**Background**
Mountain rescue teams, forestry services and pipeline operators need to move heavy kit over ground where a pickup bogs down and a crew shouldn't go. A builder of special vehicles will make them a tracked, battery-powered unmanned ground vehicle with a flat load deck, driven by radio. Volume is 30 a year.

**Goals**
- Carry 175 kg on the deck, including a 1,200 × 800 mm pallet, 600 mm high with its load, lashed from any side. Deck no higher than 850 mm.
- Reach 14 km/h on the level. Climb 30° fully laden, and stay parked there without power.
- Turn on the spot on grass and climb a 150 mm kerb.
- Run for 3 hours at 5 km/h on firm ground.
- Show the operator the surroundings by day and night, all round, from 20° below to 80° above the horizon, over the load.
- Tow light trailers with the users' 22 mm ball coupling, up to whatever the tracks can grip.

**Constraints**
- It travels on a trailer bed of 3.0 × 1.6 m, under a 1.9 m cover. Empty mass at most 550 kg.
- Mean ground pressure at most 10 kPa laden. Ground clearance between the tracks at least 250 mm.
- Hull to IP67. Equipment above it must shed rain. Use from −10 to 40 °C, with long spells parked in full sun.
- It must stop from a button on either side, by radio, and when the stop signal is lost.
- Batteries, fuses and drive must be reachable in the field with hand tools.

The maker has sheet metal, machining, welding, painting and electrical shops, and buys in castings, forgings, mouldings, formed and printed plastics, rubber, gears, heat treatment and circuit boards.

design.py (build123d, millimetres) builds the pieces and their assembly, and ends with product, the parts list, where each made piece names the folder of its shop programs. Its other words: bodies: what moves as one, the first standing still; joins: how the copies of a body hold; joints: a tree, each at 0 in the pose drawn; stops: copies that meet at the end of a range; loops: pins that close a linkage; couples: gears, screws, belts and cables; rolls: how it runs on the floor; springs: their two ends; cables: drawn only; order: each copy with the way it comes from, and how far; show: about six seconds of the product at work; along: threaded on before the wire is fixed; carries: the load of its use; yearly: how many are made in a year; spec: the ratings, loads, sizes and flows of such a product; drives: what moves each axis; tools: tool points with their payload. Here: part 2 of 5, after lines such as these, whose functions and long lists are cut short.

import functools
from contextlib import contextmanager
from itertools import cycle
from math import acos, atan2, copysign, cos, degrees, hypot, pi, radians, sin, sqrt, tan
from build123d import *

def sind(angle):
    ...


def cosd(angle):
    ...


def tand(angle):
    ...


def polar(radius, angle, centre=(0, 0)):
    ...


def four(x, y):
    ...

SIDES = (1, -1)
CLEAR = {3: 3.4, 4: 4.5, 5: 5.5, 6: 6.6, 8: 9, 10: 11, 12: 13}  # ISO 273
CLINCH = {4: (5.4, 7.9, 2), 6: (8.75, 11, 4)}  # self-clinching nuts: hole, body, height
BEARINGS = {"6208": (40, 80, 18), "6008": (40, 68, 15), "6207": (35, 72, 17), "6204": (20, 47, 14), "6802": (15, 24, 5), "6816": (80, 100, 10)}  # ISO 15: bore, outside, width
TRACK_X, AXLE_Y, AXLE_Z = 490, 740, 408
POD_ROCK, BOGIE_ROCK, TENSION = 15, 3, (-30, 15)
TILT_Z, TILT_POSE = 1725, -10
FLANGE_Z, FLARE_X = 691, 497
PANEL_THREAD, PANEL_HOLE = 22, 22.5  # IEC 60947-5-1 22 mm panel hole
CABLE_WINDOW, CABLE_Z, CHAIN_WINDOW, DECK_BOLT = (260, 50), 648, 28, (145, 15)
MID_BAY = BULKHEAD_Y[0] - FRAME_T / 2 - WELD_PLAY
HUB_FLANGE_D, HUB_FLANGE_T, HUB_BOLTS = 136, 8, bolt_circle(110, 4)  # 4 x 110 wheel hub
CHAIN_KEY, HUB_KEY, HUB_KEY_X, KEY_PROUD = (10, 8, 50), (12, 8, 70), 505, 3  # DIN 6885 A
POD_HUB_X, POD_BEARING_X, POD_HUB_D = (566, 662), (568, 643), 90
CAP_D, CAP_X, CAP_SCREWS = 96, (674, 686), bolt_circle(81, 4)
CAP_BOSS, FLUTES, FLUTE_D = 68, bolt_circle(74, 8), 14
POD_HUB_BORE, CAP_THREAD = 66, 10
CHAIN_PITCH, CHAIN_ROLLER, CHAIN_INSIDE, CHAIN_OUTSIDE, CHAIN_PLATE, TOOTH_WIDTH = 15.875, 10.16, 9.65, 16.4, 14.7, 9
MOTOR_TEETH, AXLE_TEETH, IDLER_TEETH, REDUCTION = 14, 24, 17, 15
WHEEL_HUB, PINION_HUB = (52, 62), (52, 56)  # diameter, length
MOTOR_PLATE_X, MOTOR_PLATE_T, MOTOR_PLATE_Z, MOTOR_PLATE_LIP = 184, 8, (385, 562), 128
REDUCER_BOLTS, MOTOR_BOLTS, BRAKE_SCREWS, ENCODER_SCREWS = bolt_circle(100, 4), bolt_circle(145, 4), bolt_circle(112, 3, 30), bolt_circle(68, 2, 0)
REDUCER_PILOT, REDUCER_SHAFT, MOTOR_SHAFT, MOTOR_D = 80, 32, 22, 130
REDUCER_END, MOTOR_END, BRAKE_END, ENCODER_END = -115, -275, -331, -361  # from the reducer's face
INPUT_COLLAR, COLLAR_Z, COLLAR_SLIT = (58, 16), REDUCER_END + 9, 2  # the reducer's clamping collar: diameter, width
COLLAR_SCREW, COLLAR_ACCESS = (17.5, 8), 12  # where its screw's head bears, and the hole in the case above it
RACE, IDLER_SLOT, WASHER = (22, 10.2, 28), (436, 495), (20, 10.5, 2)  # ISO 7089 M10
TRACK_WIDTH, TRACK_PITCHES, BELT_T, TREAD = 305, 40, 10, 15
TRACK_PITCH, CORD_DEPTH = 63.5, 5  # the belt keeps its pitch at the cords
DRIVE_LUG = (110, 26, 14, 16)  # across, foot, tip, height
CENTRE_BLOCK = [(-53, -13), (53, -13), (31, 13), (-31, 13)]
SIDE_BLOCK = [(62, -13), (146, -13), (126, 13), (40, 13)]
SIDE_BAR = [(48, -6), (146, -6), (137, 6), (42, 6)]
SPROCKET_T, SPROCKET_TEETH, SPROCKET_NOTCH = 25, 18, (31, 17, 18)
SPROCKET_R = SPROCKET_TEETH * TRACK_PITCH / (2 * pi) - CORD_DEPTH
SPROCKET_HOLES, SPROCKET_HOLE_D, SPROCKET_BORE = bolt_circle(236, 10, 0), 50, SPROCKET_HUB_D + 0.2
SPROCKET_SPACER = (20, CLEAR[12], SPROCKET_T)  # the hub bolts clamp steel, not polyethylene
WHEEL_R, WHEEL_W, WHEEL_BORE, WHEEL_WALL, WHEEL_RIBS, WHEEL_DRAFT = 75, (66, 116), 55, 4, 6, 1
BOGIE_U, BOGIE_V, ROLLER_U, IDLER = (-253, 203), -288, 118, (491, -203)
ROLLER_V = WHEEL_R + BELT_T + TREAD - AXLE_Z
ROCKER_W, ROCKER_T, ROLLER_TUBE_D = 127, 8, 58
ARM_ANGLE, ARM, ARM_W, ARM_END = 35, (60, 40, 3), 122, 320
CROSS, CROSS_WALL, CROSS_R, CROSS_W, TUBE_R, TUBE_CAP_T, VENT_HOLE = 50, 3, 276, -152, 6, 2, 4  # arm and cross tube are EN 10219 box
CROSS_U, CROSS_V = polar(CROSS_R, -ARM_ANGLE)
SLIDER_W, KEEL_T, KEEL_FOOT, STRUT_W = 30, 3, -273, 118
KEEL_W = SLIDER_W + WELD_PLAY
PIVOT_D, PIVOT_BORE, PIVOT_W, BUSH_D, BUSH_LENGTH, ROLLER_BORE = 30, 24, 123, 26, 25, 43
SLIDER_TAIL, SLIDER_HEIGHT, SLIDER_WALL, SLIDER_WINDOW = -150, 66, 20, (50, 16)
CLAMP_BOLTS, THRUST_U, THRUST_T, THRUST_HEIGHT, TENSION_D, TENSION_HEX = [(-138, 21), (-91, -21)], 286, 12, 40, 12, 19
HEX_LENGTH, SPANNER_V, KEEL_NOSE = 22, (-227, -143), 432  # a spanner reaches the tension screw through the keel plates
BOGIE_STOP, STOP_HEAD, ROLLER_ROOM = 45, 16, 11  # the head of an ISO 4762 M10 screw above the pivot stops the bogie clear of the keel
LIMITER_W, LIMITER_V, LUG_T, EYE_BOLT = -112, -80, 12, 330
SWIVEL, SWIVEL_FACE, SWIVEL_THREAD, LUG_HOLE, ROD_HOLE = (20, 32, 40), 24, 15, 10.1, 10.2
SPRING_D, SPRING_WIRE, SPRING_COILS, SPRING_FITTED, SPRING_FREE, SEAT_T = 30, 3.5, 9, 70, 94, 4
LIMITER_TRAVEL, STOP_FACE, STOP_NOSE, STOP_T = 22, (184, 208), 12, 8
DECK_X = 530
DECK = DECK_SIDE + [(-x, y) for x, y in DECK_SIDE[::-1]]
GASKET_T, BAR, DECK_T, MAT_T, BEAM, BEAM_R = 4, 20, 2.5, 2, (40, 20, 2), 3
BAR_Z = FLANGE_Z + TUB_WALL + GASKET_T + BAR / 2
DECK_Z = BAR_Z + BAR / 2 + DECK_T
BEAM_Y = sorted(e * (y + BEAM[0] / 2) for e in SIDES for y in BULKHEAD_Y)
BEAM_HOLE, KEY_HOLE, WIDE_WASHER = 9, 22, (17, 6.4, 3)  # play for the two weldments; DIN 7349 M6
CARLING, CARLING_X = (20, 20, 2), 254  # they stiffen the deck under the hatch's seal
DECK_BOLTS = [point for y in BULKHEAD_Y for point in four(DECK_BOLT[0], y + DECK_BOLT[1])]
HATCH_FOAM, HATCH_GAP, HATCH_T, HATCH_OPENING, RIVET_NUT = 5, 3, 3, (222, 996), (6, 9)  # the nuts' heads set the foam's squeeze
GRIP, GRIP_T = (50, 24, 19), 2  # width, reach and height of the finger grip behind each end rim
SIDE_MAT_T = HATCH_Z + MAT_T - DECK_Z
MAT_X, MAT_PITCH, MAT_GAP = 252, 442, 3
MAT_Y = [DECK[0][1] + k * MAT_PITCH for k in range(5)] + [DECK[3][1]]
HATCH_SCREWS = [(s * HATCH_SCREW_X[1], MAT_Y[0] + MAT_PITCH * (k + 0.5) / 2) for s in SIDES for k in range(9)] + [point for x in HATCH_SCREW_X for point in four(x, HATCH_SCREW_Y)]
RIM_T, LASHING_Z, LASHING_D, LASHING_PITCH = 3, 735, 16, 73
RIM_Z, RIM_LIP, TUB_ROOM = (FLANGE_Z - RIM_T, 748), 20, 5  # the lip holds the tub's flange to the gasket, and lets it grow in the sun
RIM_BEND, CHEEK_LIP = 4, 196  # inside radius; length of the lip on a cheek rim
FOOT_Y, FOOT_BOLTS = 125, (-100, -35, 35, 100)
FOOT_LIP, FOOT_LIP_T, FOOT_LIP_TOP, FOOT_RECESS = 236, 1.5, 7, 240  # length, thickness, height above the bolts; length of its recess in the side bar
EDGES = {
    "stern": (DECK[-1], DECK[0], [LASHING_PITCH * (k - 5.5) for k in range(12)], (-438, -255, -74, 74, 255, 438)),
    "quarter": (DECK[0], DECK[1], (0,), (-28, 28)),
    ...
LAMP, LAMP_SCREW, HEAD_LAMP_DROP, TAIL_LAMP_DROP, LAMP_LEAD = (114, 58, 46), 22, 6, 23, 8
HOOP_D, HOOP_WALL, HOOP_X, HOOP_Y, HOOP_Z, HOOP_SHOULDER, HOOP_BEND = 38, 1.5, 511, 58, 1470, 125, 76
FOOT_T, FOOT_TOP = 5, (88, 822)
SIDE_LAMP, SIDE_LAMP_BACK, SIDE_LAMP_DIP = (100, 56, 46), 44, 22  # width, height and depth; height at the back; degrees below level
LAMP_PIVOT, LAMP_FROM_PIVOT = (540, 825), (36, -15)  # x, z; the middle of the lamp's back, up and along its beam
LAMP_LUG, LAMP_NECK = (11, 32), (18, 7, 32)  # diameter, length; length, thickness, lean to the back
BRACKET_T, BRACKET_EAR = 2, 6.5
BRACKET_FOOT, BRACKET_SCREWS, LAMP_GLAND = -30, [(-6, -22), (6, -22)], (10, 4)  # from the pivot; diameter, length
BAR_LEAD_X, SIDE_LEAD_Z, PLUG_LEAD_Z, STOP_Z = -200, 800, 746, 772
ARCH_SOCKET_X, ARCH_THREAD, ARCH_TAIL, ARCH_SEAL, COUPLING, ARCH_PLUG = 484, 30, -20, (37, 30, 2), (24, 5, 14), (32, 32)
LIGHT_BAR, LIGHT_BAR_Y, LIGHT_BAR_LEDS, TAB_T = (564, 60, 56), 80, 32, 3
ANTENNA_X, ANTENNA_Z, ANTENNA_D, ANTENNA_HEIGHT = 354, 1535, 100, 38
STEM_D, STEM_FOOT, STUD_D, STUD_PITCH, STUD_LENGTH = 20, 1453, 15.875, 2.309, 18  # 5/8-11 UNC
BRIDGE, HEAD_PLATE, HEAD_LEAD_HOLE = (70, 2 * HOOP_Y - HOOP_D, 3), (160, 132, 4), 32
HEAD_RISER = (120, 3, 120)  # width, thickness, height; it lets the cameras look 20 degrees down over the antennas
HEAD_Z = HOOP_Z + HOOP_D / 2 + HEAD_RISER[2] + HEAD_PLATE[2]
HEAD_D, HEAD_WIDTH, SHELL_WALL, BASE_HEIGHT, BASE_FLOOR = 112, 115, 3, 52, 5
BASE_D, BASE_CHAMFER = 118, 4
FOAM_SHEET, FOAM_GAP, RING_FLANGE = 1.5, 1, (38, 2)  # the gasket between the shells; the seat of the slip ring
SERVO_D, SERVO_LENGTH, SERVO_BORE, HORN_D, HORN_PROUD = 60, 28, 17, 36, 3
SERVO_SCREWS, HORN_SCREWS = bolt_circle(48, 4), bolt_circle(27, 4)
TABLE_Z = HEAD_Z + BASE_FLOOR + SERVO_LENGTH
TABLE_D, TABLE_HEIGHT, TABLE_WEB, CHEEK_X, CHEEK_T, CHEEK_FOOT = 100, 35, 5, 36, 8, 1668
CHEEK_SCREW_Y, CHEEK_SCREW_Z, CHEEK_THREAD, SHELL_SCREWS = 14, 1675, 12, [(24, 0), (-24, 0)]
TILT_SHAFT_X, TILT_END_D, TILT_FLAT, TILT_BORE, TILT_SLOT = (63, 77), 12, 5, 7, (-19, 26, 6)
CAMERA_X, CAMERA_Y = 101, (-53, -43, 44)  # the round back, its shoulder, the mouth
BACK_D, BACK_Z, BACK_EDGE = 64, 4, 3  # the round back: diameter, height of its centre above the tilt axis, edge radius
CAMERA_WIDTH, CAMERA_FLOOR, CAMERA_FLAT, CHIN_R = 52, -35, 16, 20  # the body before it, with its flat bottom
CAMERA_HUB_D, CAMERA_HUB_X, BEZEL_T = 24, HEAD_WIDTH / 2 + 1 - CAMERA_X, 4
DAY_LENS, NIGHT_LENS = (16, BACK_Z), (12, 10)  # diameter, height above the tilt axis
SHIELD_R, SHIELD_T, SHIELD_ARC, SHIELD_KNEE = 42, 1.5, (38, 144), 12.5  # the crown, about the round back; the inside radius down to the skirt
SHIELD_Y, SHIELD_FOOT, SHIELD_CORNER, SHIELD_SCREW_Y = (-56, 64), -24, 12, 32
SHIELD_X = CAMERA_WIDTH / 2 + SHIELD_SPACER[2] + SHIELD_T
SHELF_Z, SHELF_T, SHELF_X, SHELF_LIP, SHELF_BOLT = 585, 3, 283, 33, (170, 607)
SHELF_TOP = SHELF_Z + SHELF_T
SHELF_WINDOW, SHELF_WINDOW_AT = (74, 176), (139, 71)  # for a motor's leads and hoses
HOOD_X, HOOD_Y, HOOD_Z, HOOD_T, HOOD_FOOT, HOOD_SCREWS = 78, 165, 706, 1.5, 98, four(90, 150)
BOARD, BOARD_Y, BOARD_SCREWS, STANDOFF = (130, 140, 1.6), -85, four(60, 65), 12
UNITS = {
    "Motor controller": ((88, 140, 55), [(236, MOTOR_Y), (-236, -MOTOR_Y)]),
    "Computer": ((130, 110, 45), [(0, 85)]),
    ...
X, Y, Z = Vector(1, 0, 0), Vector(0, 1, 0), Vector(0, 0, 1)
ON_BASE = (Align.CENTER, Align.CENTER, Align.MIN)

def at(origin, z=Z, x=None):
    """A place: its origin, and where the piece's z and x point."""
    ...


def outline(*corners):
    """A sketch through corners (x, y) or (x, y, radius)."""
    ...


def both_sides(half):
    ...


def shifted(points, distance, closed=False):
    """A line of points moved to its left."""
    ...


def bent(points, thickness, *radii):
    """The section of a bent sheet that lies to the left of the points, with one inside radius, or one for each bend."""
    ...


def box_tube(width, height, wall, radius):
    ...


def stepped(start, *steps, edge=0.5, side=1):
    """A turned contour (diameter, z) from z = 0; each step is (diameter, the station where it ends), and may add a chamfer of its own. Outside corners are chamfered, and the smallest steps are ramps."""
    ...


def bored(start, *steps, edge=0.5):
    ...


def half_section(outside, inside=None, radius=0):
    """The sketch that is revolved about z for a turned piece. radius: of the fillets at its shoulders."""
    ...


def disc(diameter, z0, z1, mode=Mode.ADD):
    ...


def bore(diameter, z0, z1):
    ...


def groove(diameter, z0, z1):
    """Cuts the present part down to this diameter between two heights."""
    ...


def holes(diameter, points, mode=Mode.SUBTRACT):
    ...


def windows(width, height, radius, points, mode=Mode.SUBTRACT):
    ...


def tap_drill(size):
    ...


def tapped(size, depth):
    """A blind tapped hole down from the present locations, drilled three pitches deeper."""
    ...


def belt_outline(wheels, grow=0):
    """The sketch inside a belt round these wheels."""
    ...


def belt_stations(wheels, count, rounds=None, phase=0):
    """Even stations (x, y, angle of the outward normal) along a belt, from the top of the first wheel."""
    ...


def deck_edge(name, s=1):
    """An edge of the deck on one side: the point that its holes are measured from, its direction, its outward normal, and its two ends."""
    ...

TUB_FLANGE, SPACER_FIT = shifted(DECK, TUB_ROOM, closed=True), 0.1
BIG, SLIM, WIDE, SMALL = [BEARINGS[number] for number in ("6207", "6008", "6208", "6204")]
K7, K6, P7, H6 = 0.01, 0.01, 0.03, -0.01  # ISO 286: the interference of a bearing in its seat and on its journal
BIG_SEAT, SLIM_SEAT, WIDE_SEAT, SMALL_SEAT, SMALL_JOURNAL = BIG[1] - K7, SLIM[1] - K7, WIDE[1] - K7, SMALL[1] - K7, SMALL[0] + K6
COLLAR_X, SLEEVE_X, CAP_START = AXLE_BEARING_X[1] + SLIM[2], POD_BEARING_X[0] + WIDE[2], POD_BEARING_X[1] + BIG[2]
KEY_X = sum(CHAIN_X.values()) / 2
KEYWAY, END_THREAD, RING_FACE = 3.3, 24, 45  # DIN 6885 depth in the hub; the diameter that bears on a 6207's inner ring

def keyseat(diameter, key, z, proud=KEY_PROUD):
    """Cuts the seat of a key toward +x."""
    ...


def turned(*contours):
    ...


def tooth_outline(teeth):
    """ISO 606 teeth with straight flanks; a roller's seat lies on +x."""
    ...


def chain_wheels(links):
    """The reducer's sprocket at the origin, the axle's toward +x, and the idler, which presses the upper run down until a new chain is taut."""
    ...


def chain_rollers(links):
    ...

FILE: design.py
# ---------------------------------------------------------------- pods
SEAL_RING, ROLLER_SEAL, CIRCLIP = (25, 20, 17), (25, 47, 7), (52, 2.15)  # IR 20 x 25 x 17; DIN 3760; the groove for DIN 471 55 x 2
TUBE_W, ROLLER_BEARING_W, IDLER_END = WHEEL_W[1] + 7, ROCKER_W - SEAL_RING[2] - SMALL[2], 112
ROLLER_SEAT = SMALL[1] - P7  # the outer ring turns under the load, in aluminium
POD_HUB = (stepped(POD_HUB_X[0], (POD_HUB_D, POD_HUB_X[1])),
           bored(POD_HUB_X[0], (WIDE_SEAT, SLEEVE_X), (74, POD_BEARING_X[1] - 6), (POD_HUB_BORE, POD_BEARING_X[1]), (BIG_SEAT, POD_HUB_X[1]), edge=0.8))
HUB_CAP, CAP_ROOM = stepped(CAP_START, (BIG[1] - 0.1, POD_HUB_X[1]), (CAP_D, CAP_X[0]), (CAP_BOSS, CAP_X[1]), edge=1), (50, 18)
PIVOT_TUBE = (stepped(-PIVOT_W, (PIVOT_D, PIVOT_W)),
              bored(-PIVOT_W, (BUSH_D, BUSH_LENGTH + 1 - PIVOT_W), (PIVOT_BORE, PIVOT_W - BUSH_LENGTH - 1), (BUSH_D, PIVOT_W)))
BUSH_FLANGE = ROCKER_W - PIVOT_W - 0.3
PIVOT_BUSH = (stepped(-BUSH_LENGTH, (BUSH_D + 0.06, 0), (32, BUSH_FLANGE)), bored(-BUSH_LENGTH, (20, BUSH_FLANGE)))
PIVOT_SHAFT = stepped(-ROCKER_W, (19.8, BUSH_LENGTH + 2 - PIVOT_W), (22, PIVOT_W - BUSH_LENGTH - 2), (19.8, ROCKER_W))
SPINDLE = stepped(-ROCKER_W, (SMALL_JOURNAL, -ROLLER_BEARING_W), (25, ROLLER_BEARING_W), (SMALL_JOURNAL, ROCKER_W))
WHEEL_SEAT, WHEEL_KNURL = WHEEL_BORE + 0.08, (35, 49)  # knurled behind the bearing, as nylon swells in the wet
ROLLER_TUBE = (stepped(-TUBE_W, (WHEEL_SEAT, -WHEEL_W[0]), (ROLLER_TUBE_D, WHEEL_W[0]), (WHEEL_SEAT, TUBE_W)),
               bored(-TUBE_W, (ROLLER_SEAT, -ROLLER_BEARING_W), (ROLLER_BORE, ROLLER_BEARING_W), (ROLLER_SEAT, TUBE_W)))
IDLER_SHAFT = stepped(0.5 - IDLER_END, (SMALL_JOURNAL, SMALL[2] - SLIDER_W), (25, SLIDER_W - SMALL[2]), (SMALL_JOURNAL, IDLER_END - 0.5))
IDLER_NECK, SHROUD_D, SHROUD_W = 27, 54, (SLIDER_W + 0.8, SLIDER_W + 4)  # the shroud keeps mud off the bearing's seal
IDLER_HUB = (stepped(SLIDER_W, (IDLER_NECK, SHROUD_W[0]), (SHROUD_D, WHEEL_W[0] - 4), (ROLLER_TUBE_D, WHEEL_W[0]), (WHEEL_SEAT, TUBE_W), edge=0.3),
             bored(SLIDER_W, (SMALL[0] + 0.05, IDLER_END), (44, TUBE_W)))
TENSION_START, TENSION_THREAD, CLIP_GROOVE = THRUST_U - THRUST_T - 5, (THRUST_U + HEX_LENGTH, THRUST_U + 88), (9, 3.6, 1.15)  # DIN 6799 9
TENSION_SCREW = stepped(TENSION_START, (TENSION_D - 0.2, THRUST_U), (22, TENSION_THREAD[0]), (TENSION_D, TENSION_THREAD[1]), edge=1)
SPRING_SEAT = (stepped(-SEAT_T, (SPRING_D + 2, 0), (20, SPRING_FITTED - LIMITER_TRAVEL)), bored(-SEAT_T, (10.5, SPRING_FITTED - LIMITER_TRAVEL)))
ROLLERS = [(u + k * ROLLER_U, ROLLER_V) for u in BOGIE_U for k in (-1, 1)]
TRACK_WHEELS = [(0, 0, SPROCKET_R), (*ROLLERS[0], WHEEL_R), (*ROLLERS[-1], WHEEL_R), (*IDLER, WHEEL_R)]


def make_track_sprocket():
    mouth, floor, depth = SPROCKET_NOTCH
    notch = outline((-depth, -floor / 2, 6), (0, -mouth / 2), (0, mouth / 2), (-depth, floor / 2, 6))
    with BuildPart() as sprocket:
        with BuildSketch():
            Circle(SPROCKET_R)
            with PolarLocations(SPROCKET_R, SPROCKET_TEETH):
                add(notch, mode=Mode.SUBTRACT)
            holes(SPROCKET_BORE, [(0, 0)])
            holes(SPROCKET_SPACER[0], HUB_BOLTS)
            holes(SPROCKET_HOLE_D, SPROCKET_HOLES)
        extrude(amount=SPROCKET_T / 2, both=True)
    return sprocket.part


def make_pod_hub():
    with BuildPart() as hub:
        revolve(half_section(*POD_HUB), Axis.Z)
        with Locations(*[(x, y, POD_HUB[0][-1][1]) for x, y in CAP_SCREWS]):
            tapped(4, CAP_THREAD)
    return hub.part


def make_hub_cap():
    with BuildPart() as cap:
        revolve(half_section(HUB_CAP), Axis.Z)
        bore(CAP_ROOM[0], 0, CAP_ROOM[1])
        with Locations(*FLUTES):
            bore(FLUTE_D, *[x - CAP_START for x in CAP_X])
        with Locations(*CAP_SCREWS):
            Hole(CLEAR[4] / 2)
    return cap.part


def make_pod_arm():
    """Along x from the axle, coped to the hub."""
    with BuildPart() as arm:
        extrude(Plane.YZ * box_tube(*ARM, TUBE_R), ARM_END)
        Hole(POD_HUB_D / 2)
    return arm.part


def make_cross_tube():
    with BuildPart() as tube:
        extrude(box_tube(CROSS, CROSS, CROSS_WALL, TUBE_R), ARM_W - CROSS_W)
        with Locations(at((-CROSS / 2, 0, -CROSS_W), -X)):
            bore(VENT_HOLE, -CROSS_WALL, 0)
    return tube.part


def tube_cap(width, height):
    with BuildPart() as cap:
        with BuildSketch():
            RectangleRounded(width, height, TUBE_R)
        extrude(amount=TUBE_CAP_T)
    return cap.part


def make_arm_cap():
    return tube_cap(*ARM[:2])


def make_cross_cap():
    return tube_cap(CROSS, CROSS)


def cross_opening(k):
    """Takes a cross tube's section out of the present sketch."""
    with Locations((k * CROSS_U, CROSS_V)):
        RectangleRounded(CROSS + 0.3, CROSS + 0.3, TUBE_R, rotation=-k * ARM_ANGLE, mode=Mode.SUBTRACT)


def make_keel_plate():
    lobes = [corner for u in BOGIE_U for corner in ((u - 46, KEEL_FOOT, 10), (u - 22, BOGIE_V - 24, 16), (u + 22, BOGIE_V - 24, 16), (u + 46, KEEL_FOOT, 10))]
    saddle = both_sides([(190, -108, 15), (60, -190, 60)])
    with BuildPart() as keel:
        with BuildSketch():
            add(outline((-398, KEEL_FOOT, 4), *lobes, (370, KEEL_FOOT, 30), (KEEL_NOSE, IDLER[1] - 38, 10), (KEEL_NOSE, IDLER[1] + 38, 10), (340, -108, 30), *saddle, (-268, -108, 20)))
            for k in SIDES:
                cross_opening(k)
            holes(PIVOT_D + 0.3, [(u, BOGIE_V) for u in BOGIE_U])
            holes(ROLLER_TUBE_D + 2 * ROLLER_ROOM, ROLLERS)
            windows(HEX_LENGTH - 2, SPANNER_V[1] - SPANNER_V[0], 5, [(THRUST_U + HEX_LENGTH / 2, sum(SPANNER_V) / 2)])
            with Locations(*[(IDLER[0] + u + sum(TENSION) / 2, IDLER[1] + v) for u, v in CLAMP_BOLTS]):
                SlotOverall(TENSION[1] - TENSION[0] + 10, 10.5, mode=Mode.SUBTRACT)
        extrude(amount=KEEL_T / 2, both=True)
    return keel.part


def strut(k, pivot):
    """Ties an end of a bogie's pivot tube to the cross tube above it. Its slot ends the bogie's rock."""
    with BuildPart() as plate:
        with BuildSketch():
            add(belt_outline([(pivot, BOGIE_V, 24), (k * CROSS_U, CROSS_V, 24), (pivot, BOGIE_V + BOGIE_STOP, 22)]))
            cross_opening(k)
            holes(PIVOT_D + 0.3, [(pivot, BOGIE_V)])
            with Locations((pivot, BOGIE_V + BOGIE_STOP)):
                SlotOverall(STOP_HEAD + 2 * BOGIE_STOP * sind(BOGIE_ROCK), STOP_HEAD + 1.5, mode=Mode.SUBTRACT)
        extrude(amount=KEEL_T / 2, both=True)
    return plate.part


def make_inner_strut():
    return strut(-1, BOGIE_U[0])


def make_outer_strut():
    return strut(1, BOGIE_U[1])


def make_swivel_lug():
    with BuildPart() as lug:
        with BuildSketch():
            add(belt_outline([(CROSS_U, CROSS_V, 20), (CROSS_U, LIMITER_V, 15)]))
            cross_opening(1)
            holes(LUG_HOLE, [(CROSS_U, LIMITER_V)])
        extrude(amount=LUG_T / 2, both=True)
    return lug.part


def make_stop_strut():
    """Its face meets the anchor arm at the end of the pod's rock, and the push runs straight to the cross tube."""
    u, v = polar(CROSS_R, -ARM_ANGLE - POD_ROCK)
    with BuildPart() as plate:
        with BuildSketch():
            add(outline((STOP_NOSE, -STOP_FACE[0]), (STOP_NOSE, -STOP_FACE[1]), (u, v - 18), (u, v + 18)), rotation=POD_ROCK)
            cross_opening(1)
        extrude(amount=STOP_T / 2, both=True)
    return plate.part


def make_thrust_block():
    with BuildPart() as block:
        with BuildSketch():
            Rectangle(2 * KEEL_W, THRUST_HEIGHT)
            holes(TENSION_D, [(0, 0)])
        extrude(amount=THRUST_T)
    return block.part


def make_pivot_tube():
    return turned(*PIVOT_TUBE)


def make_pivot_bush():
    return turned(*PIVOT_BUSH)


def bolted_shaft(contour):
    with BuildPart() as shaft:
        revolve(half_section(contour), Axis.Z)
        with Locations(at((0, 0, 0), -Z), at((0, 0, contour[-1][1]))):
            tapped(10, END_THREAD)
    return shaft.part


def make_pivot_shaft():
    return bolted_shaft(PIVOT_SHAFT)


def make_spindle():
    return bolted_shaft(SPINDLE)


def make_idler_shaft():
    return bolted_shaft(IDLER_SHAFT)


def make_rocker():
    """Two lozenges; the rollers' axes lie on x, the pivot above, and over that the ear for the stop screw."""
    rise, belly = BOGIE_V - ROLLER_V, ROLLER_U / 2
    half = [(10, -4, 8), (belly - 6, -32, 24), (ROLLER_U + 13, -10, 10), (ROLLER_U + 13, 10, 10), (belly, 34, 24), (24, 24, 6), (11, rise + BOGIE_STOP + 12, 10)]
    with BuildPart() as rocker:
        with BuildSketch():
            add(outline(*both_sides(half)))
            with Locations((belly + 2, 1), (-belly - 2, 1)):
                SlotOverall(52, 20, mode=Mode.SUBTRACT)
            holes(10.5, [(-ROLLER_U, 0), (0, rise), (0, rise + BOGIE_STOP), (ROLLER_U, 0)])
        extrude(amount=ROCKER_T / 2, both=True)
    return rocker.part


def circlip_groove(start, k=1):
    """The sides of the groove outside a wheel, along a piece that starts at this w."""
    return sorted(k * w - start for w in (WHEEL_W[1], WHEEL_W[1] + CIRCLIP[1]))


def make_roller_tube():
    with BuildPart() as tube:
        revolve(half_section(*ROLLER_TUBE), Axis.Z)
        for k in SIDES:
            groove(CIRCLIP[0], *circlip_groove(-TUBE_W, k))
    return tube.part


IDLER_WAIST = (IDLER_NECK, SHROUD_W[1] - SLIDER_W, WHEEL_W[0] - 4 - SLIDER_W)


def make_idler_hub():
    with BuildPart() as hub:
        revolve(half_section(*IDLER_HUB), Axis.Z)
        groove(*IDLER_WAIST)
        groove(CIRCLIP[0], *circlip_groove(SLIDER_W))
    return hub.part


def make_wheel():
    """Parted at its web, z = 0. It lies between a shoulder and a circlip, which takes the track's side push."""
    half, web = (WHEEL_W[1] - WHEEL_W[0]) / 2, WHEEL_WALL / 2 - 0.25
    draft, seat = half * tand(WHEEL_DRAFT / 2), WHEEL_BORE / 2
    hub, rim = seat + WHEEL_WALL, WHEEL_R - WHEEL_WALL
    tread = WHEEL_R - 1.2 * draft
    face = [(tread, half - 1), (tread - 1, half), (rim + 2 * draft, half), (rim, web + 1), (rim - 1, web), (hub + 1, web), (hub, web + 1), (hub - 2 * draft, half),
            (seat + 0.5, half), (seat, half - 0.5)]
    with BuildPart() as wheel:
        revolve(Plane.XZ * outline((WHEEL_R, 0), *face, *[(r, -z) for r, z in face[::-1]]), Axis.Z)
        with BuildPart(mode=Mode.PRIVATE) as rib:
            extrude(Plane.YZ.offset(hub - 2) * outline(*both_sides([(1, 3 - half), (1.4, 0), (1, half - 3)])), rim - hub + 4)
        with PolarLocations(0, WHEEL_RIBS):
            add(rib.part)
    return wheel.part


SLIDER_BORE = 41


def make_slider():
    """Carries the idler's bearings at its origin; the tension screw enters its tail."""
    with BuildPart() as slider:
        with BuildSketch():
            Circle(SLIDER_HEIGHT / 2)
            Rectangle(-SLIDER_TAIL, SLIDER_HEIGHT, align=(Align.MAX, Align.CENTER))
            holes(SLIDER_BORE, [(0, 0)])
            holes(ROD_HOLE, CLAMP_BOLTS)
            with Locations((SLIDER_TAIL + SLIDER_WALL + SLIDER_WINDOW[0] / 2, 0)):
                SlotOverall(*SLIDER_WINDOW, mode=Mode.SUBTRACT)
        extrude(amount=SLIDER_W, both=True)
        with Locations(at((0, 0, SLIDER_W)), at((0, 0, -SLIDER_W), -Z)):
            CounterSinkHole(SMALL_SEAT / 2, SMALL[1] / 2 + 0.5, SMALL[2], 90)
        with Locations(at((SLIDER_TAIL, 0, 0), X)):
            bore(TENSION_D, 0, SLIDER_WALL + 8)
    return slider.part


def make_tension_screw():
    with BuildPart() as screw:
        revolve(half_section(TENSION_SCREW), Axis.Z)
        with BuildSketch():
            RegularPolygon(TENSION_HEX / 2, 6, major_radius=False)
        extrude(amount=TENSION_SCREW[-1][1], mode=Mode.INTERSECT)
        groove(*CLIP_GROOVE[:2], sum(CLIP_GROOVE[1:]))
    return screw.part


def make_swivel():
    """The rod runs along x; the pivot screw enters from +z."""
    with BuildPart() as swivel:
        with Locations((0, 0, SWIVEL_FACE - SWIVEL[2])):
            Box(*SWIVEL, align=ON_BASE)
        with Locations(Plane.YZ):
            Hole(ROD_HOLE / 2)
        bore(tap_drill(8), 0, SWIVEL_FACE)
        bore(8, SWIVEL_FACE - SWIVEL_THREAD, SWIVEL_FACE)
    return swivel.part


def make_spring_seat():
    return turned(*SPRING_SEAT)


def make_limiter_spring():
    with BuildPart() as spring:
        disc(SPRING_D, 0, SPRING_FITTED)
        Hole(SPRING_D / 2 - SPRING_WIRE)
    return spring.part


# ---------------------------------------------------------------- deck
def mitres(name):
    """How much shorter an edge bar is on its inside, at each end."""
    inner = shifted(DECK, BAR, closed=True)
    way = deck_edge(name)[1]
    return [abs((Vector(*inner[DECK.index(corner)]) - Vector(*corner)).dot(way)) for corner in EDGES[name][:2]]


def edge_bar(name):
    """Along x, with its outer face at y = 0."""
    (start, end), (cut0, cut1) = deck_edge(name)[3], mitres(name)
    with BuildPart() as bar:
        extrude(outline((start, 0), (end, 0), (end - cut1, BAR), (start + cut0, BAR)), BAR / 2, both=True)
        with Locations(*[at((x, 0, 0), -Y) for x in EDGES[name][3]]):
            tapped(6, 11)
        for x, diameter in bar_holes(name):
            with Locations(at((x, 0, 0), Y)):
                Hole(diameter / 2)
    return bar.part


LAMP_HOLES = [(-LAMP_SCREW, CLEAR[6]), (0, LAMP_LEAD), (LAMP_SCREW, CLEAR[6])]


def bar_holes(name):
    return {"side": [(y, 8) for y in FOOT_BOLTS], "bow": LAMP_HOLES, "stern": LAMP_HOLES}.get(name, [])


def make_stern_bar():
    return edge_bar("stern")


def make_quarter_bar():
    return edge_bar("quarter")


def make_side_bar():
    with BuildPart() as bar:
        add(edge_bar("side"))
        Box(FOOT_RECESS, 2 * FOOT_LIP_T, BAR, mode=Mode.SUBTRACT)
    return bar.part


def make_cheek_bar():
    return edge_bar("cheek")


def make_bow_bar():
    return edge_bar("bow")


def rim_strip(name, start=None, end=None, lip=True):
    """Along x, with its screws on y = 0; z is outward."""
    start, end = start or deck_edge(name)[3][0], end or deck_edge(name)[3][1]
    low, high = [z - BAR_Z for z in RIM_Z]
    with BuildPart() as strip:
        section = bent([(high, RIM_T / 2), (low, RIM_T / 2)] + [(low, RIM_T / 2 - RIM_LIP)] * lip, RIM_T, RIM_BEND)
        extrude(Plane.YZ.offset(start) * section, end - start, X)
        for diameter, xs, y in ((LASHING_D, EDGES[name][2], LASHING_Z - BAR_Z), (CLEAR[6], EDGES[name][3], 0)):
            with Locations(*[(x, y) for x in xs if start < x < end]):
                Hole(diameter / 2)
        for x, diameter in bar_holes(name):
            with Locations((x, 0)):
                Hole(diameter / 2)
    return strip.part


def make_stern_rim():
    return rim_strip("stern")


def make_quarter_rim():
    return rim_strip("quarter", lip=False)


def make_aft_rim():
    return rim_strip("side", end=-FOOT_Y - 0.5)


def make_fore_rim():
    return rim_strip("side", start=FOOT_Y + 0.5)


def left_hand(part):
    with BuildPart() as other:
        mirror(part, Plane.YZ)
    return other.part


def make_left_aft_rim():
    return left_hand(make_aft_rim())


def make_left_fore_rim():
    return left_hand(make_fore_rim())


def make_cheek_rim():
    """Its lip ends short of its neighbours' lips, between two bend reliefs."""
    (low, high), end = [z - BAR_Z for z in RIM_Z], deck_edge("cheek")[3][1]
    with BuildPart() as strip:
        add(rim_strip("cheek", -CHEEK_LIP / 2, CHEEK_LIP / 2))
        with BuildSketch():
            add(outline((CHEEK_LIP / 2, low), (end, low), (end, high), (CHEEK_LIP / 2, high)))
            with Locations(((CHEEK_LIP + RIM_T) / 2, low)):
                SlotOverall(2 * (RIM_BEND + 2 * RIM_T), RIM_T, rotation=90, mode=Mode.SUBTRACT)
            mirror(about=Plane.YZ)
        extrude(amount=RIM_T / 2, both=True)
    return strip.part


def make_bow_rim():
    return rim_strip("bow")


def make_foot_lip():
    """Carries the rims' lip on behind a foot of the arch, whose bolts clamp it. Along x, with the bolts on y = 0; z is outward."""
    low = FLANGE_Z - FOOT_LIP_T - BAR_Z
    with BuildPart() as strip:
        extrude(Plane.YZ * bent([(FOOT_LIP_TOP, 0), (low, 0), (low, RIM_T - RIM_LIP)], FOOT_LIP_T, FOOT_LIP_T), FOOT_LIP / 2, both=True)
        with Locations(*[(x, 0) for x in FOOT_BOLTS]):
            Hole(CLEAR[8] / 2)
    return strip.part


BEAM_BOLTS = both_sides([(DECK_BOLT[0], DECK_BOLT[1] - BEAM[0] / 2)])


def make_deck_beam():
    """Its lower wall is screwed to a bulkhead, through holes in the upper one."""
    with BuildPart() as beam:
        extrude(Plane.YZ * box_tube(*BEAM, BEAM_R), DECK_X - BAR, both=True)
        with Locations(*BEAM_BOLTS):
            Hole(BEAM_HOLE / 2)
            bore(KEY_HOLE, 0, BEAM[1])
    return beam.part


def bays(stern, bow):
    """Where each bay of the deck starts and ends, between its beams."""
    ends = [stern, *[y + k * BEAM[0] / 2 for y in BEAM_Y for k in (-1, 1)], bow]
    return list(zip(ends[::2], ends[1::2]))


CARLINGS = list(zip(("Stern carling", "Bay carling", "Middle carling", "Bay carling", "Bow carling"), bays(MAT_Y[0] + BAR, MAT_Y[-1] - BAR)))
CARLING_LENGTHS = {piece: end - start for piece, (start, end) in CARLINGS}


def carling(piece):
    with BuildPart() as tube:
        extrude(Plane.YZ * box_tube(*CARLING, BEAM_R), CARLING_LENGTHS[piece] / 2, both=True)
        bore(VENT_HOLE, -CARLING[1], 0)
    return tube.part


def make_stern_carling():
    return carling("Stern carling")


def make_bay_carling():
    return carling("Bay carling")


def make_middle_carling():
    return carling("Middle carling")


def make_bow_carling():
    return carling("Bow carling")


def bay_openings():
    """Takes an opening over each bay of the tub out of the present sketch."""
    for start, end in bays(-HATCH_OPENING[1], HATCH_OPENING[1]):
        windows(2 * HATCH_OPENING[0], end - start, 15, [(0, (start + end) / 2)])


def make_deck_plate():
    with BuildPart() as plate:
        with BuildSketch():
            add(outline(*shifted(DECK, 0.5, closed=True)))
            bay_openings()
            holes(ARCH_THREAD + 0.5, both_sides([(ARCH_SOCKET_X, 0)]))
            holes(KEY_HOLE, DECK_BOLTS)
            holes(RIVET_NUT[0], HATCH_SCREWS)
        extrude(amount=DECK_T)
    return plate.part

HATCH = both_sides([(MAT_X - MAT_GAP / 2, MAT_Y[0] + MAT_GAP / 2, 2), (MAT_X - MAT_GAP / 2, MAT_Y[-1] - MAT_GAP / 2, 2)])


def make_hatch():
    """The deck between its two long seams. It lifts off over batteries, fuses, board, chains and pumps."""
    with BuildPart() as hatch:
        extrude(outline(*HATCH), HATCH_T)
        with Locations(*[(x, y, HATCH_T) for x, y in HATCH_SCREWS]):
            CounterSinkHole(CLEAR[4] / 2, 1.12 * 4, counter_sink_angle=90)  # ISO 10642 M4
    return hatch.part


def make_hatch_gasket():
    with BuildPart() as gasket:
        with BuildSketch():
            add(outline(*HATCH))
            bay_openings()
            holes(RIVET_NUT[1] + 1, HATCH_SCREWS)
        extrude(amount=HATCH_FOAM / 2, both=True)
    return gasket.part


def make_hatch_grip():
    """Stands on the hatch's end at y = 0; the fingers come from -y."""
    width, reach, height = GRIP
    with BuildPart() as grip:
        extrude(Plane.YZ * bent([(0, 0), (0, height), (-reach, height)], GRIP_T, GRIP_T), width / 2, both=True)
    return grip.part


DECK_GASKET_SHEET = 6  # the rims' lips squeeze it to GASKET_T


def make_deck_gasket():
    """One half of the ring."""
    with BuildPart() as gasket:
        with BuildSketch():
            add(outline(*TUB_FLANGE))
            add(outline(*shifted(DECK, BAR, closed=True)), mode=Mode.SUBTRACT)
            split(bisect_by=Plane.YZ)
        extrude(amount=DECK_GASKET_SHEET / 2, both=True)
    return gasket.part


def mat(x0, x1, row, thickness=SIDE_MAT_T):
    """The non-slip panel in a row of the deck, from y = 0."""
    with BuildPart() as panel:
        with BuildSketch():
            with Locations((x0 + MAT_GAP / 2, MAT_GAP / 2)):
                Rectangle(x1 - x0 - MAT_GAP, MAT_Y[row + 1] - MAT_Y[row] - MAT_GAP, align=Align.MIN)
            with Locations((0, -MAT_Y[row])):
                add(outline(*shifted(DECK, MAT_GAP / 2, closed=True)), mode=Mode.INTERSECT)
                windows(2 * HOOP_D + 4, HOOP_D + 4, HOOP_D / 2, [(DECK_X, HOOP_Y), (DECK_X, -HOOP_Y)])
                windows(GRIP[0] + 8, 4 * GRIP[1], 4, [(0, MAT_Y[0]), (0, MAT_Y[-1])])
                holes(ARCH_SEAL[0] + 3, [(ARCH_SOCKET_X, 0)])
                holes(RIVET_NUT[1] + 1, HATCH_SCREWS)
        extrude(amount=thickness / 2, both=True)
    return panel.part


def make_stern_mat():
    return mat(-MAT_X, MAT_X, 0, MAT_T)


def make_centre_mat():
    return mat(-MAT_X, MAT_X, 1, MAT_T)


def make_bow_mat():
    return mat(-MAT_X, MAT_X, 4, MAT_T)


def make_quarter_mat():
    return mat(MAT_X, DECK_X, 0)


def make_side_mat():
    return mat(MAT_X, DECK_X, 1)


def make_arch_mat():
    return mat(MAT_X, DECK_X, 2)


def make_cheek_mat():
    return mat(MAT_X, DECK_X, 4)


# ---------------------------------------------------------------- arch
HOOP_TOP = HOOP_Z - DECK_Z
HOOP_PATH = both_sides([(HOOP_X, 0), (HOOP_X, HOOP_TOP - HOOP_SHOULDER), (HOOP_X - HOOP_SHOULDER, HOOP_TOP)])
ANTENNA_LEAD = Vector(0, -cosd(35), sind(35))
PLUG_LEAD = Vector(HOOP_X - ARCH_SOCKET_X, HOOP_Y).normalized()
# Cable holes: a point on the tube's axis, and the way out
HOOP_HOLES = [((0, 0, HOOP_TOP), -Y), ((BAR_LEAD_X, 0, HOOP_TOP), Y), ((ANTENNA_X - 8, 0, HOOP_TOP), ANTENNA_LEAD), ((HOOP_X, 0, SIDE_LEAD_Z - DECK_Z), -Y),
              *[((s * HOOP_X, 0, PLUG_LEAD_Z - DECK_Z), Vector(-s * PLUG_LEAD.X, -PLUG_LEAD.Y)) for s in SIDES]]
HOOP_HOLE_D = 13
STOP_SEATS = [at((s * (DECK_X + FOOT_T), 0, STOP_Z), X * s) for s in SIDES]
LAMP_PIVOTS = [at((s * LAMP_PIVOT[0], 0, LAMP_PIVOT[1]), Z, X * s) for s in SIDES]
LAMP_AIM = Rot(0, SIDE_LAMP_DIP, 0) * at((0, 0, 0), X, Y)
BRACKET_X, BRACKET_Y = DECK_X - BRACKET_T - LAMP_PIVOT[0], LAMP_LUG[1] / 2 + BRACKET_T


def make_hoop():
    with BuildPart() as hoop:
        with BuildLine(Plane.XZ, mode=Mode.PRIVATE) as path:
            FilletPolyline(*HOOP_PATH, radius=HOOP_BEND)
        for edge in path.line.edges():
            with BuildSketch(Plane(edge @ 0, Y.cross(edge % 0), edge % 0)):
                Circle(HOOP_D / 2)
                Circle(HOOP_D / 2 - HOOP_WALL, mode=Mode.SUBTRACT)
            if edge.geom_type == GeomType.LINE:
                extrude(amount=edge.length)
            else:
                revolve(axis=Axis(edge.arc_center, (edge % 0).cross(edge % 1)), revolution_arc=degrees(edge.length / HOOP_BEND))
        with Locations(*[at(point, way) for point, way in HOOP_HOLES]):
            bore(HOOP_HOLE_D, 0, HOOP_D)
    return hoop.part


BRACKET_HOLES = [(y, LAMP_PIVOT[1] + z - BAR_Z) for y, z in BRACKET_SCREWS]


def make_arch_foot():
    """Stands on x = 0, with its bolts at z = 0; a lamp's bracket lies in the notch at its top."""
    low, rim, top, notch = [z - BAR_Z for z in (*RIM_Z, FOOT_TOP[1], LAMP_PIVOT[1] - BRACKET_EAR - 0.5)]
    with BuildPart() as foot:
        with BuildSketch(Plane.YZ):
            add(outline(*both_sides([(FOOT_Y, low), (FOOT_Y, rim), (FOOT_TOP[0], top, 8), (BRACKET_Y + 10, top), (BRACKET_Y + 6, notch)])))
            holes(CLEAR[8], [(y, 0) for y in FOOT_BOLTS])
            holes(PANEL_HOLE, [(0, STOP_Z - BAR_Z)])
            holes(5, BRACKET_HOLES)
        extrude(amount=FOOT_T)
    return foot.part


def make_lamp_bracket():
    """A clevis about the y axis. Its tongue is screwed behind the arch's foot, and its ears reach out over it."""
    tongue = BRACKET_Y - 2 * BRACKET_T - 0.5
    with BuildPart() as bracket:
        extrude(bent([(BRACKET_EAR, BRACKET_Y), (BRACKET_X, BRACKET_Y), (BRACKET_X, -BRACKET_Y), (BRACKET_EAR, -BRACKET_Y)], BRACKET_T, BRACKET_T), BRACKET_EAR, both=True)
        extrude(Plane.XZ * belt_outline([(BRACKET_X, 0, BRACKET_EAR), (0, 0, BRACKET_EAR)]), BRACKET_Y, both=True, mode=Mode.INTERSECT)
        with BuildSketch(Plane.YZ.offset(BRACKET_X)):
            add(outline(*both_sides([(tongue, BRACKET_FOOT, 4), (tongue, 0)])))
            holes(CLEAR[5], BRACKET_SCREWS)
        extrude(amount=BRACKET_T)
        with Locations(Plane.XZ):
            Hole(CLEAR[5] / 2)
    return bracket.part


def make_head_plate():
    with BuildPart() as plate:
        with BuildSketch():
            RectangleRounded(*HEAD_PLATE[:2], 6)
            holes(HEAD_LEAD_HOLE, [(0, 0)])
            holes(CLEAR[4], SERVO_SCREWS)
        extrude(amount=HEAD_PLATE[2])
    return plate.part


def make_head_riser():
    """Stands on the crest of a hoop, and carries the head plate."""
    with BuildPart() as riser:
        Box(*HEAD_RISER, align=ON_BASE)
    return riser.part


def make_antenna_bridge():
    with BuildPart() as bridge:
        with BuildSketch():
            with Locations((-15, 0)):
                RectangleRounded(*BRIDGE[:2], 2)
            holes(STEM_D - 2.6, [(0, 0)])
        extrude(amount=BRIDGE[2] / 2, both=True)
    return bridge.part


ANTENNA_STEM = stepped(STEM_FOOT, (STEM_D - 3, HOOP_Z + BRIDGE[2] / 2), (STEM_D, ANTENNA_Z), (STUD_D, ANTENNA_Z + STUD_LENGTH), edge=1)


def make_antenna_stem():
    return turned(ANTENNA_STEM)


LIGHT_SCREW_Y = LIGHT_BAR_Y + LIGHT_BAR[2] / 2


def make_light_tab():
    with BuildPart() as tab:
        with BuildSketch():
            add(belt_outline([(0, 0, 13), (LIGHT_SCREW_Y - HOOP_Y, 0, 16)]))
            holes(HOOP_D, [(0, 0)])
            holes(CLEAR[6], [(LIGHT_SCREW_Y - HOOP_Y, 0)])
        extrude(amount=TAB_T / 2, both=True)
    return tab.part


# ---------------------------------------------------------------- camera head
PAN_RING, TILT_RING = BEARINGS["6816"], BEARINGS["6802"]
BASE_TOP = HEAD_Z + BASE_HEIGHT
PAN_BASE = ([(BASE_D - 2, 0), (BASE_D, 1), (BASE_D, BASE_HEIGHT - BASE_CHAMFER), (BASE_D - 2 * BASE_CHAMFER, BASE_HEIGHT)],
            bored(0, (HEAD_LEAD_HOLE, BASE_FLOOR - RING_FLANGE[1]), (RING_FLANGE[0], BASE_FLOOR), (95, BASE_HEIGHT - PAN_RING[2]), (PAN_RING[1] - K7, BASE_HEIGHT)))
PAN_TABLE = (stepped(TABLE_Z, (PAN_RING[0] + K6, BASE_TOP), (84, BASE_TOP + 1), (TABLE_D, TABLE_Z + TABLE_HEIGHT)),
             bored(0, (HORN_D + 0.05, HORN_PROUD), (SERVO_BORE, HORN_PROUD + TABLE_WEB), (60, TABLE_HEIGHT)))
HORN_X = CHEEK_X - SERVO_LENGTH - HORN_PROUD
JOURNAL_X = CHEEK_X + CHEEK_T - TILT_RING[2]
TILT_SHAFT = (stepped(-TILT_SHAFT_X[1], (TILT_END_D - 0.04, -TILT_SHAFT_X[0]), (TILT_RING[0] + K6, -JOURNAL_X), (16.5, HORN_X - TABLE_WEB), (HORN_D, HORN_X),
                      (16.5, JOURNAL_X), (TILT_RING[0] + K6, TILT_SHAFT_X[0]), (TILT_END_D - 0.04, TILT_SHAFT_X[1]), edge=0.3),
              [(TILT_BORE, 0), (TILT_BORE, 2 * TILT_SHAFT_X[1])])
TILT_SEAL = (15, 24, 5)  # DIN 3760


def make_pan_base():
    with BuildPart() as base:
        revolve(half_section(*PAN_BASE), Axis.Z)
        with Locations(*SERVO_SCREWS):
            Hole(CLEAR[4] / 2)
    return base.part


def make_pan_table():
    with BuildPart() as table:
        revolve(half_section(*PAN_TABLE), Axis.Z)
        with Locations(*[(s * (CHEEK_X + 10), 0, CHEEK_FOOT - TABLE_Z) for s in SIDES]):
            Box(20, HEAD_D, TABLE_HEIGHT, align=ON_BASE, mode=Mode.SUBTRACT)
        with Locations(*HORN_SCREWS):
            Hole(CLEAR[3] / 2)
        with Locations(*[at((x, y, CHEEK_SCREW_Z - TABLE_Z), X * x) for x, y in four(CHEEK_X, CHEEK_SCREW_Y)]):
            bore(4, -CHEEK_THREAD, 0)
    return table.part


CHEEK_BORE, CHEEK_HOLES = 21, SERVO_SCREWS + both_sides([(CHEEK_SCREW_Y, CHEEK_SCREW_Z - TILT_Z)])


def make_tilt_cheek():
    """The tilt axis is z; the bearing goes in from the outer face."""
    with BuildPart() as cheek:
        with BuildSketch():
            add(outline(*both_sides([(22, CHEEK_FOOT - TILT_Z, 2), (31, -20, 20), (31, 30, 28)])))
            holes(CHEEK_BORE, [(0, 0)])
            holes(CLEAR[4], CHEEK_HOLES)
            holes(3, SHELL_SCREWS)
        extrude(amount=CHEEK_T)
        with Locations((0, 0, CHEEK_T)):
            CounterSinkHole((TILT_RING[1] - K7) / 2, TILT_RING[1] / 2 + 0.5, TILT_RING[2], 90)
    return cheek.part


def make_tilt_shaft():
    """The flats face +x, the cable slot -y."""
    end = TILT_SHAFT_X[1] - TILT_SHAFT_X[0]
    with BuildPart() as shaft:
        revolve(half_section(*TILT_SHAFT), Axis.Z)
        with Locations(*HORN_SCREWS):
            Hole(CLEAR[3] / 2)
        with Locations((TILT_FLAT + 1, 0, -1), (TILT_FLAT + 1, 0, sum(TILT_SHAFT_X) + 1)):
            Box(2, TILT_END_D, end, align=ON_BASE, mode=Mode.SUBTRACT)
        with BuildSketch(Plane((0, 0, TILT_SHAFT_X[1] + TILT_SLOT[0]), Z, -Y)):
            SlotOverall(*TILT_SLOT[1:])
        extrude(amount=HORN_D, mode=Mode.SUBTRACT)
    return shaft.part


def make_head_shell():
    """The half at +x, about the tilt axis."""
    end, foot, seat = HEAD_WIDTH / 2, BASE_TOP + 1 - TILT_Z, CHEEK_X + CHEEK_T
    with BuildPart() as shell:
        for inset, mode in ((0, Mode.ADD), (SHELL_WALL, Mode.SUBTRACT)):
            disc(HEAD_D - 1 - 2 * inset, foot, 0, mode)
            with Locations(Plane.YZ):
                disc(HEAD_D - 2 * inset, inset - end, end - inset, mode)
        split(bisect_by=Plane.YZ.offset(FOAM_GAP / 2))
        with Locations(Plane.YZ):
            disc(TILT_SEAL[1] + 6, end - 2 - TILT_SEAL[2], end)
            bore(TILT_SEAL[1], seat, end - 2)
            bore(TILT_SEAL[0] + 2, seat, end)
            with Locations(*SHELL_SCREWS):
                disc(10, seat, end)
                bore(CLEAR[3], seat, end)
                bore(6.5, seat + 4, end)
    return shell.part


def make_head_gasket():
    """Closes the seam between the shells."""
    foot = BASE_TOP + 1 - TILT_Z
    with BuildPart() as gasket:
        with BuildSketch():
            for radius, mode in ((HEAD_D / 2 - 0.5, Mode.ADD), (HEAD_D / 2 - 0.5 - SHELL_WALL, Mode.SUBTRACT)):
                Circle(radius, mode=mode)
                Rectangle(2 * radius, -foot, align=(Align.CENTER, Align.MAX), mode=mode)
        extrude(amount=FOAM_SHEET / 2, both=True)
    return gasket.part


MODULE, MODULE_R = (45, 78, 44), 14
CAMERA_ROOM, CAMERA_ROOM_R, CAMERA_ROOM_Y = (46, 48), 15, -42
HUB_MOUTH, SET_SCREW_X = (TILT_RING[0] + 0.5, TILT_SHAFT_X[0] - CAMERA_X), -32  # the shaft's shoulder stops on the floor of the mouth
BEZEL_SCREWS, BEZEL_THREAD, BEZEL_PLAY = four(13, 27.5), 7, 0.15
WINDOW, CAMERA_GASKET_SHEET, CAMERA_GASKET_T = (22, 2), 1, 0.8


def facing_back(y):
    """A plane across a camera: x across, y up."""
    return Plane.XZ.offset(-y)


def crown_and_chin():
    with BuildSketch() as section:
        holes(BACK_D, [(0, BACK_Z)], Mode.ADD)
        with Locations((0, CAMERA_FLOOR)):
            RectangleRounded(CAMERA_FLAT + 2 * CHIN_R, 3 * CHIN_R, CHIN_R, align=(Align.CENTER, Align.MIN))
    return section.sketch


def camera_section():
    """A round crown, flat sides and a flat bottom."""
    with BuildSketch() as section:
        add(crown_and_chin())
        Rectangle(CAMERA_WIDTH, 2 * BACK_D, mode=Mode.INTERSECT)
    return section.sketch


def camera_room(play=0):
    with BuildSketch() as room:
        RectangleRounded(*[size - 2 * play for size in CAMERA_ROOM], CAMERA_ROOM_R - play)
    return room.sketch


def make_camera_housing():
    """Looks along y; the shaft enters the hub from -x, and the sun shield stands off at +x."""
    back, shoulder, mouth = CAMERA_Y
    with BuildPart() as housing:
        with Locations(at((0, 0, BACK_Z), Y)):
            disc(BACK_D, back, shoulder)
        fillet(housing.edges().group_by(Axis.Y)[0], BACK_EDGE)
        extrude(facing_back(shoulder) * camera_section(), mouth - shoulder, Y)
        extrude(facing_back(CAMERA_ROOM_Y) * camera_room(), mouth - CAMERA_ROOM_Y, Y, mode=Mode.SUBTRACT)
        with Locations(Plane.YZ):
            disc(CAMERA_HUB_D, CAMERA_HUB_X, -CAMERA_WIDTH / 2)
            bore(TILT_END_D, CAMERA_HUB_X, 0)
            with Locations(*both_sides([(SHIELD_SCREW_Y, 0)])):
                bore(CLEAR[4], 0, CAMERA_WIDTH)
        with Locations(at((CAMERA_HUB_X, 0, 0), -X)):
            CounterSinkHole(HUB_MOUTH[0] / 2, HUB_MOUTH[0] / 2 + 0.5, HUB_MOUTH[1] - CAMERA_HUB_X, 90)
        with Locations(at((SET_SCREW_X, 0, 0), Y)):
            bore(4, 0, CAMERA_HUB_D)
        with Locations(*[at((x, mouth, z), Y) for x, z in BEZEL_SCREWS]):
            tapped(3, BEZEL_THREAD)
    return housing.part


def make_left_camera_housing():
    return left_hand(make_camera_housing())


def make_camera_gasket():
    with BuildPart() as gasket:
        with BuildSketch():
            add(camera_section())
            add(camera_room(), mode=Mode.SUBTRACT)
            holes(CLEAR[3], BEZEL_SCREWS)
        extrude(amount=CAMERA_GASKET_SHEET / 2, both=True)
    return gasket.part


def bezel(lens, height):
    """Its spigot centres it in the housing, and holds the window."""
    with BuildPart() as front:
        extrude(facing_back(0) * camera_section(), BEZEL_T, Y)
        extrude(facing_back(0) * camera_room(BEZEL_PLAY), WINDOW[1], -Y)
        with Locations(at((0, 0, height), Y)):
            bore(lens, 0, BEZEL_T)
            bore(WINDOW[0] + 1, -WINDOW[1], 0)
        with Locations(*[at((x, BEZEL_T, z), Y) for x, z in BEZEL_SCREWS]):
            CounterSinkHole(CLEAR[3] / 2, 1.12 * 3, counter_sink_angle=90)  # ISO 10642 M3
    return front.part


def make_camera_bezel():
    return bezel(*DAY_LENS)


def make_night_bezel():
    return bezel(*NIGHT_LENS)


def make_right_sun_shield():
    """A rolled crown over the camera, with a skirt down its outer side."""
    centre, (start, end) = (0, BACK_Z), SHIELD_ARC
    knee = (SHIELD_X, BACK_Z + (SHIELD_R - SHIELD_X * cosd(start)) / sind(start))
    ridge, lip = polar(SHIELD_R / cosd((end - start) / 2), (start + end) / 2, centre), polar(2, end + 90, polar(SHIELD_R, end, centre))
    with BuildPart() as shield:
        extrude(facing_back(SHIELD_Y[0]) * bent([(SHIELD_X, SHIELD_FOOT), knee, ridge, lip], SHIELD_T, SHIELD_KNEE, SHIELD_R - SHIELD_T), SHIELD_Y[1] - SHIELD_Y[0], Y)
        fillet(shield.edges().filter_by(Axis.X).group_by(Axis.Z)[0], SHIELD_CORNER)
        with Locations(Plane.YZ), Locations(*both_sides([(SHIELD_SCREW_Y, 0)])):
            Hole(CLEAR[4] / 2)
    return shield.part


def make_left_sun_shield():
    return left_hand(make_right_sun_shield())


# ---------------------------------------------------------------- equipment
def unit_ears(size):
    return [(0, s * (size[1] / 2 + 7)) for s in SIDES]


UNIT_SCREWS = [(x + dx, y + dy) for size, spots in UNITS.values() for x, y in spots for dx, dy in unit_ears(size)]
STANDOFFS = [(x, y + BOARD_Y) for x, y in BOARD_SCREWS]


def make_equipment_shelf():
    with BuildPart() as shelf:
        extrude(Plane.YZ * bent(both_sides([(-MID_BAY, SHELF_LIP), (-MID_BAY, 0)]), SHELF_T, 4), SHELF_X, both=True)
        with BuildSketch():
            windows(*SHELF_WINDOW, 12, [Vector(SHELF_WINDOW_AT) * s for s in SIDES], Mode.ADD)
            holes(CLINCH[4][0], UNIT_SCREWS + HOOD_SCREWS, Mode.ADD)
            holes(4.2, STANDOFFS, Mode.ADD)  # M3 self-clinching standoffs
        extrude(amount=SHELF_T, mode=Mode.SUBTRACT)
        with Locations(*[at((s * SHELF_BOLT[0], 0, SHELF_BOLT[1] - SHELF_Z), Y) for s in SIDES]):
            Hole(CLEAR[6] / 2)
    return shelf.part


def make_electronics_hood():
    height = HOOD_Z - SHELF_TOP - HOOD_T
    with BuildPart() as hood:
        extrude(Plane.XZ * bent(both_sides([(-HOOD_FOOT, 0), (HOOD_T - HOOD_X, 0), (HOOD_T - HOOD_X, height)]), HOOD_T, HOOD_T), HOOD_Y, both=True)
        with BuildSketch(Plane.YZ):
            with Locations((0, height - 46)):
                RectangleRounded(2 * HOOD_Y - 24, 70, 10)
        extrude(amount=HOOD_X, both=True, mode=Mode.SUBTRACT)
        with Locations(*HOOD_SCREWS):
            Hole(CLEAR[4] / 2)
    return hood.part


def make_control_board():
    with BuildPart() as board:
        with BuildSketch():
            Rectangle(*BOARD[:2])
            holes(3.2, BOARD_SCREWS)
        extrude(amount=BOARD[2])
    return board.part


# ---------------------------------------------------------------- bought units
def make_track():
    """In the pod's plane, about the axle; z across."""
    def stations(phase):
        cords = [(x, y, radius + CORD_DEPTH) for x, y, radius in TRACK_WHEELS]
        return [at((x, y, 0), (cosd(angle), sind(angle), 0), Z) * Pos(0, 0, -CORD_DEPTH) for x, y, angle in belt_stations(cords, TRACK_PITCHES, phase=phase)]

    root, (across, foot, tip, height) = Plane.XY.offset(BELT_T / 2), DRIVE_LUG
    with BuildPart() as blocks:
        for corners in (CENTRE_BLOCK, SIDE_BLOCK, [(-x, y) for x, y in SIDE_BLOCK]):
            extrude(root * outline(*corners), TREAD + BELT_T / 2)
        extrude(Plane.YZ * outline(*both_sides([(foot / 2, 1), (tip / 2, -height)])), across / 2, both=True)
        with Locations(*both_sides([(TRACK_WIDTH / 2 - 17, 0)])):
            Box(30, 9, 10)
    with BuildPart() as bars:
        for corners in (SIDE_BAR, [(-x, y) for x, y in SIDE_BAR]):
            extrude(root * outline(*corners), TREAD + BELT_T / 2)
        with Locations(root):
            Box(80, 12, BELT_T, align=ON_BASE)
    with BuildPart() as track:
        with BuildSketch():
            add(belt_outline(TRACK_WHEELS, BELT_T))
            add(belt_outline(TRACK_WHEELS), mode=Mode.SUBTRACT)
        extrude(amount=TRACK_WIDTH / 2, both=True)
        add([place * lug for phase, row in ((0, blocks), (0.5, bars)) for place in stations(phase) for lug in row.solids()])
        split(bisect_by=Plane((0, -AXLE_Z, 0), z_dir=Y))  # the tread lies flat on the ground
    return track.part


def make_chain(links):
    rollers, wheels = [station[:2] for station in chain_rollers(links)], chain_wheels(links)
    with BuildPart() as chain:  # side plates drawn as bands
        with BuildSketch(Plane.XY.offset(CHAIN_INSIDE / 2), Plane.XY.offset(-CHAIN_OUTSIDE / 2)):
            add(belt_outline(wheels, CHAIN_PLATE / 2))
            add(belt_outline(wheels, -CHAIN_PLATE / 2), mode=Mode.SUBTRACT)
        extrude(amount=(CHAIN_OUTSIDE - CHAIN_INSIDE) / 2)
        with Locations(*rollers):
            Cylinder(CHAIN_ROLLER / 2, CHAIN_OUTSIDE + 2)
    return chain.part


def make_chain_idler():
    with BuildPart() as idler:
        extrude(tooth_outline(IDLER_TEETH), TOOTH_WIDTH / 2, both=True)
        Cylinder(21, 16)
        Hole(RACE[0] / 2 + 0.05)
    return idler.part


COLLAR_SEAT = at((*COLLAR_SCREW, COLLAR_Z), Y)
COLLAR_FACES = [COLLAR_Z + k * INPUT_COLLAR[1] / 2 for k in (-1, 1)]


def make_reducer_case():
    with BuildPart() as case:
        disc(115, REDUCER_END, 0)
        disc(REDUCER_PILOT, 0, 5)
        with BuildSketch(Plane.XY.offset(REDUCER_END)):
            RectangleRounded(MOTOR_D, MOTOR_D, 12)
        extrude(amount=15)
        bore(81, -52, -14)
        bore(45, REDUCER_END, -52)
        bore(INPUT_COLLAR[0] + 4, REDUCER_END, COLLAR_FACES[1] + COLLAR_SLIT)
        with Locations(COLLAR_SEAT):
            bore(COLLAR_ACCESS, 0, MOTOR_D / 2)
        bore(40.1, -14, 5)
        with Locations(*REDUCER_BOLTS):
            bore(8, -18, 0)
        with Locations(*MOTOR_BOLTS):
            bore(8, REDUCER_END, REDUCER_END + 15)
    return case.part


PINION_SEAT = KEY_X - PINION_HUB[1] / 2 - MOTOR_PLATE_X
REDUCER_NOSE = PINION_SEAT + PINION_HUB[1] - 1


def make_reducer_output():
    with BuildPart() as output:
        disc(80, -51.5, -14.1)
        disc(40, -15, PINION_SEAT)
        disc(REDUCER_SHAFT - 0.02, PINION_SEAT, REDUCER_NOSE)
        keyseat(REDUCER_SHAFT, CHAIN_KEY, KEY_X - MOTOR_PLATE_X)
        bore(12, REDUCER_NOSE - END_THREAD, REDUCER_NOSE)
    return output.part
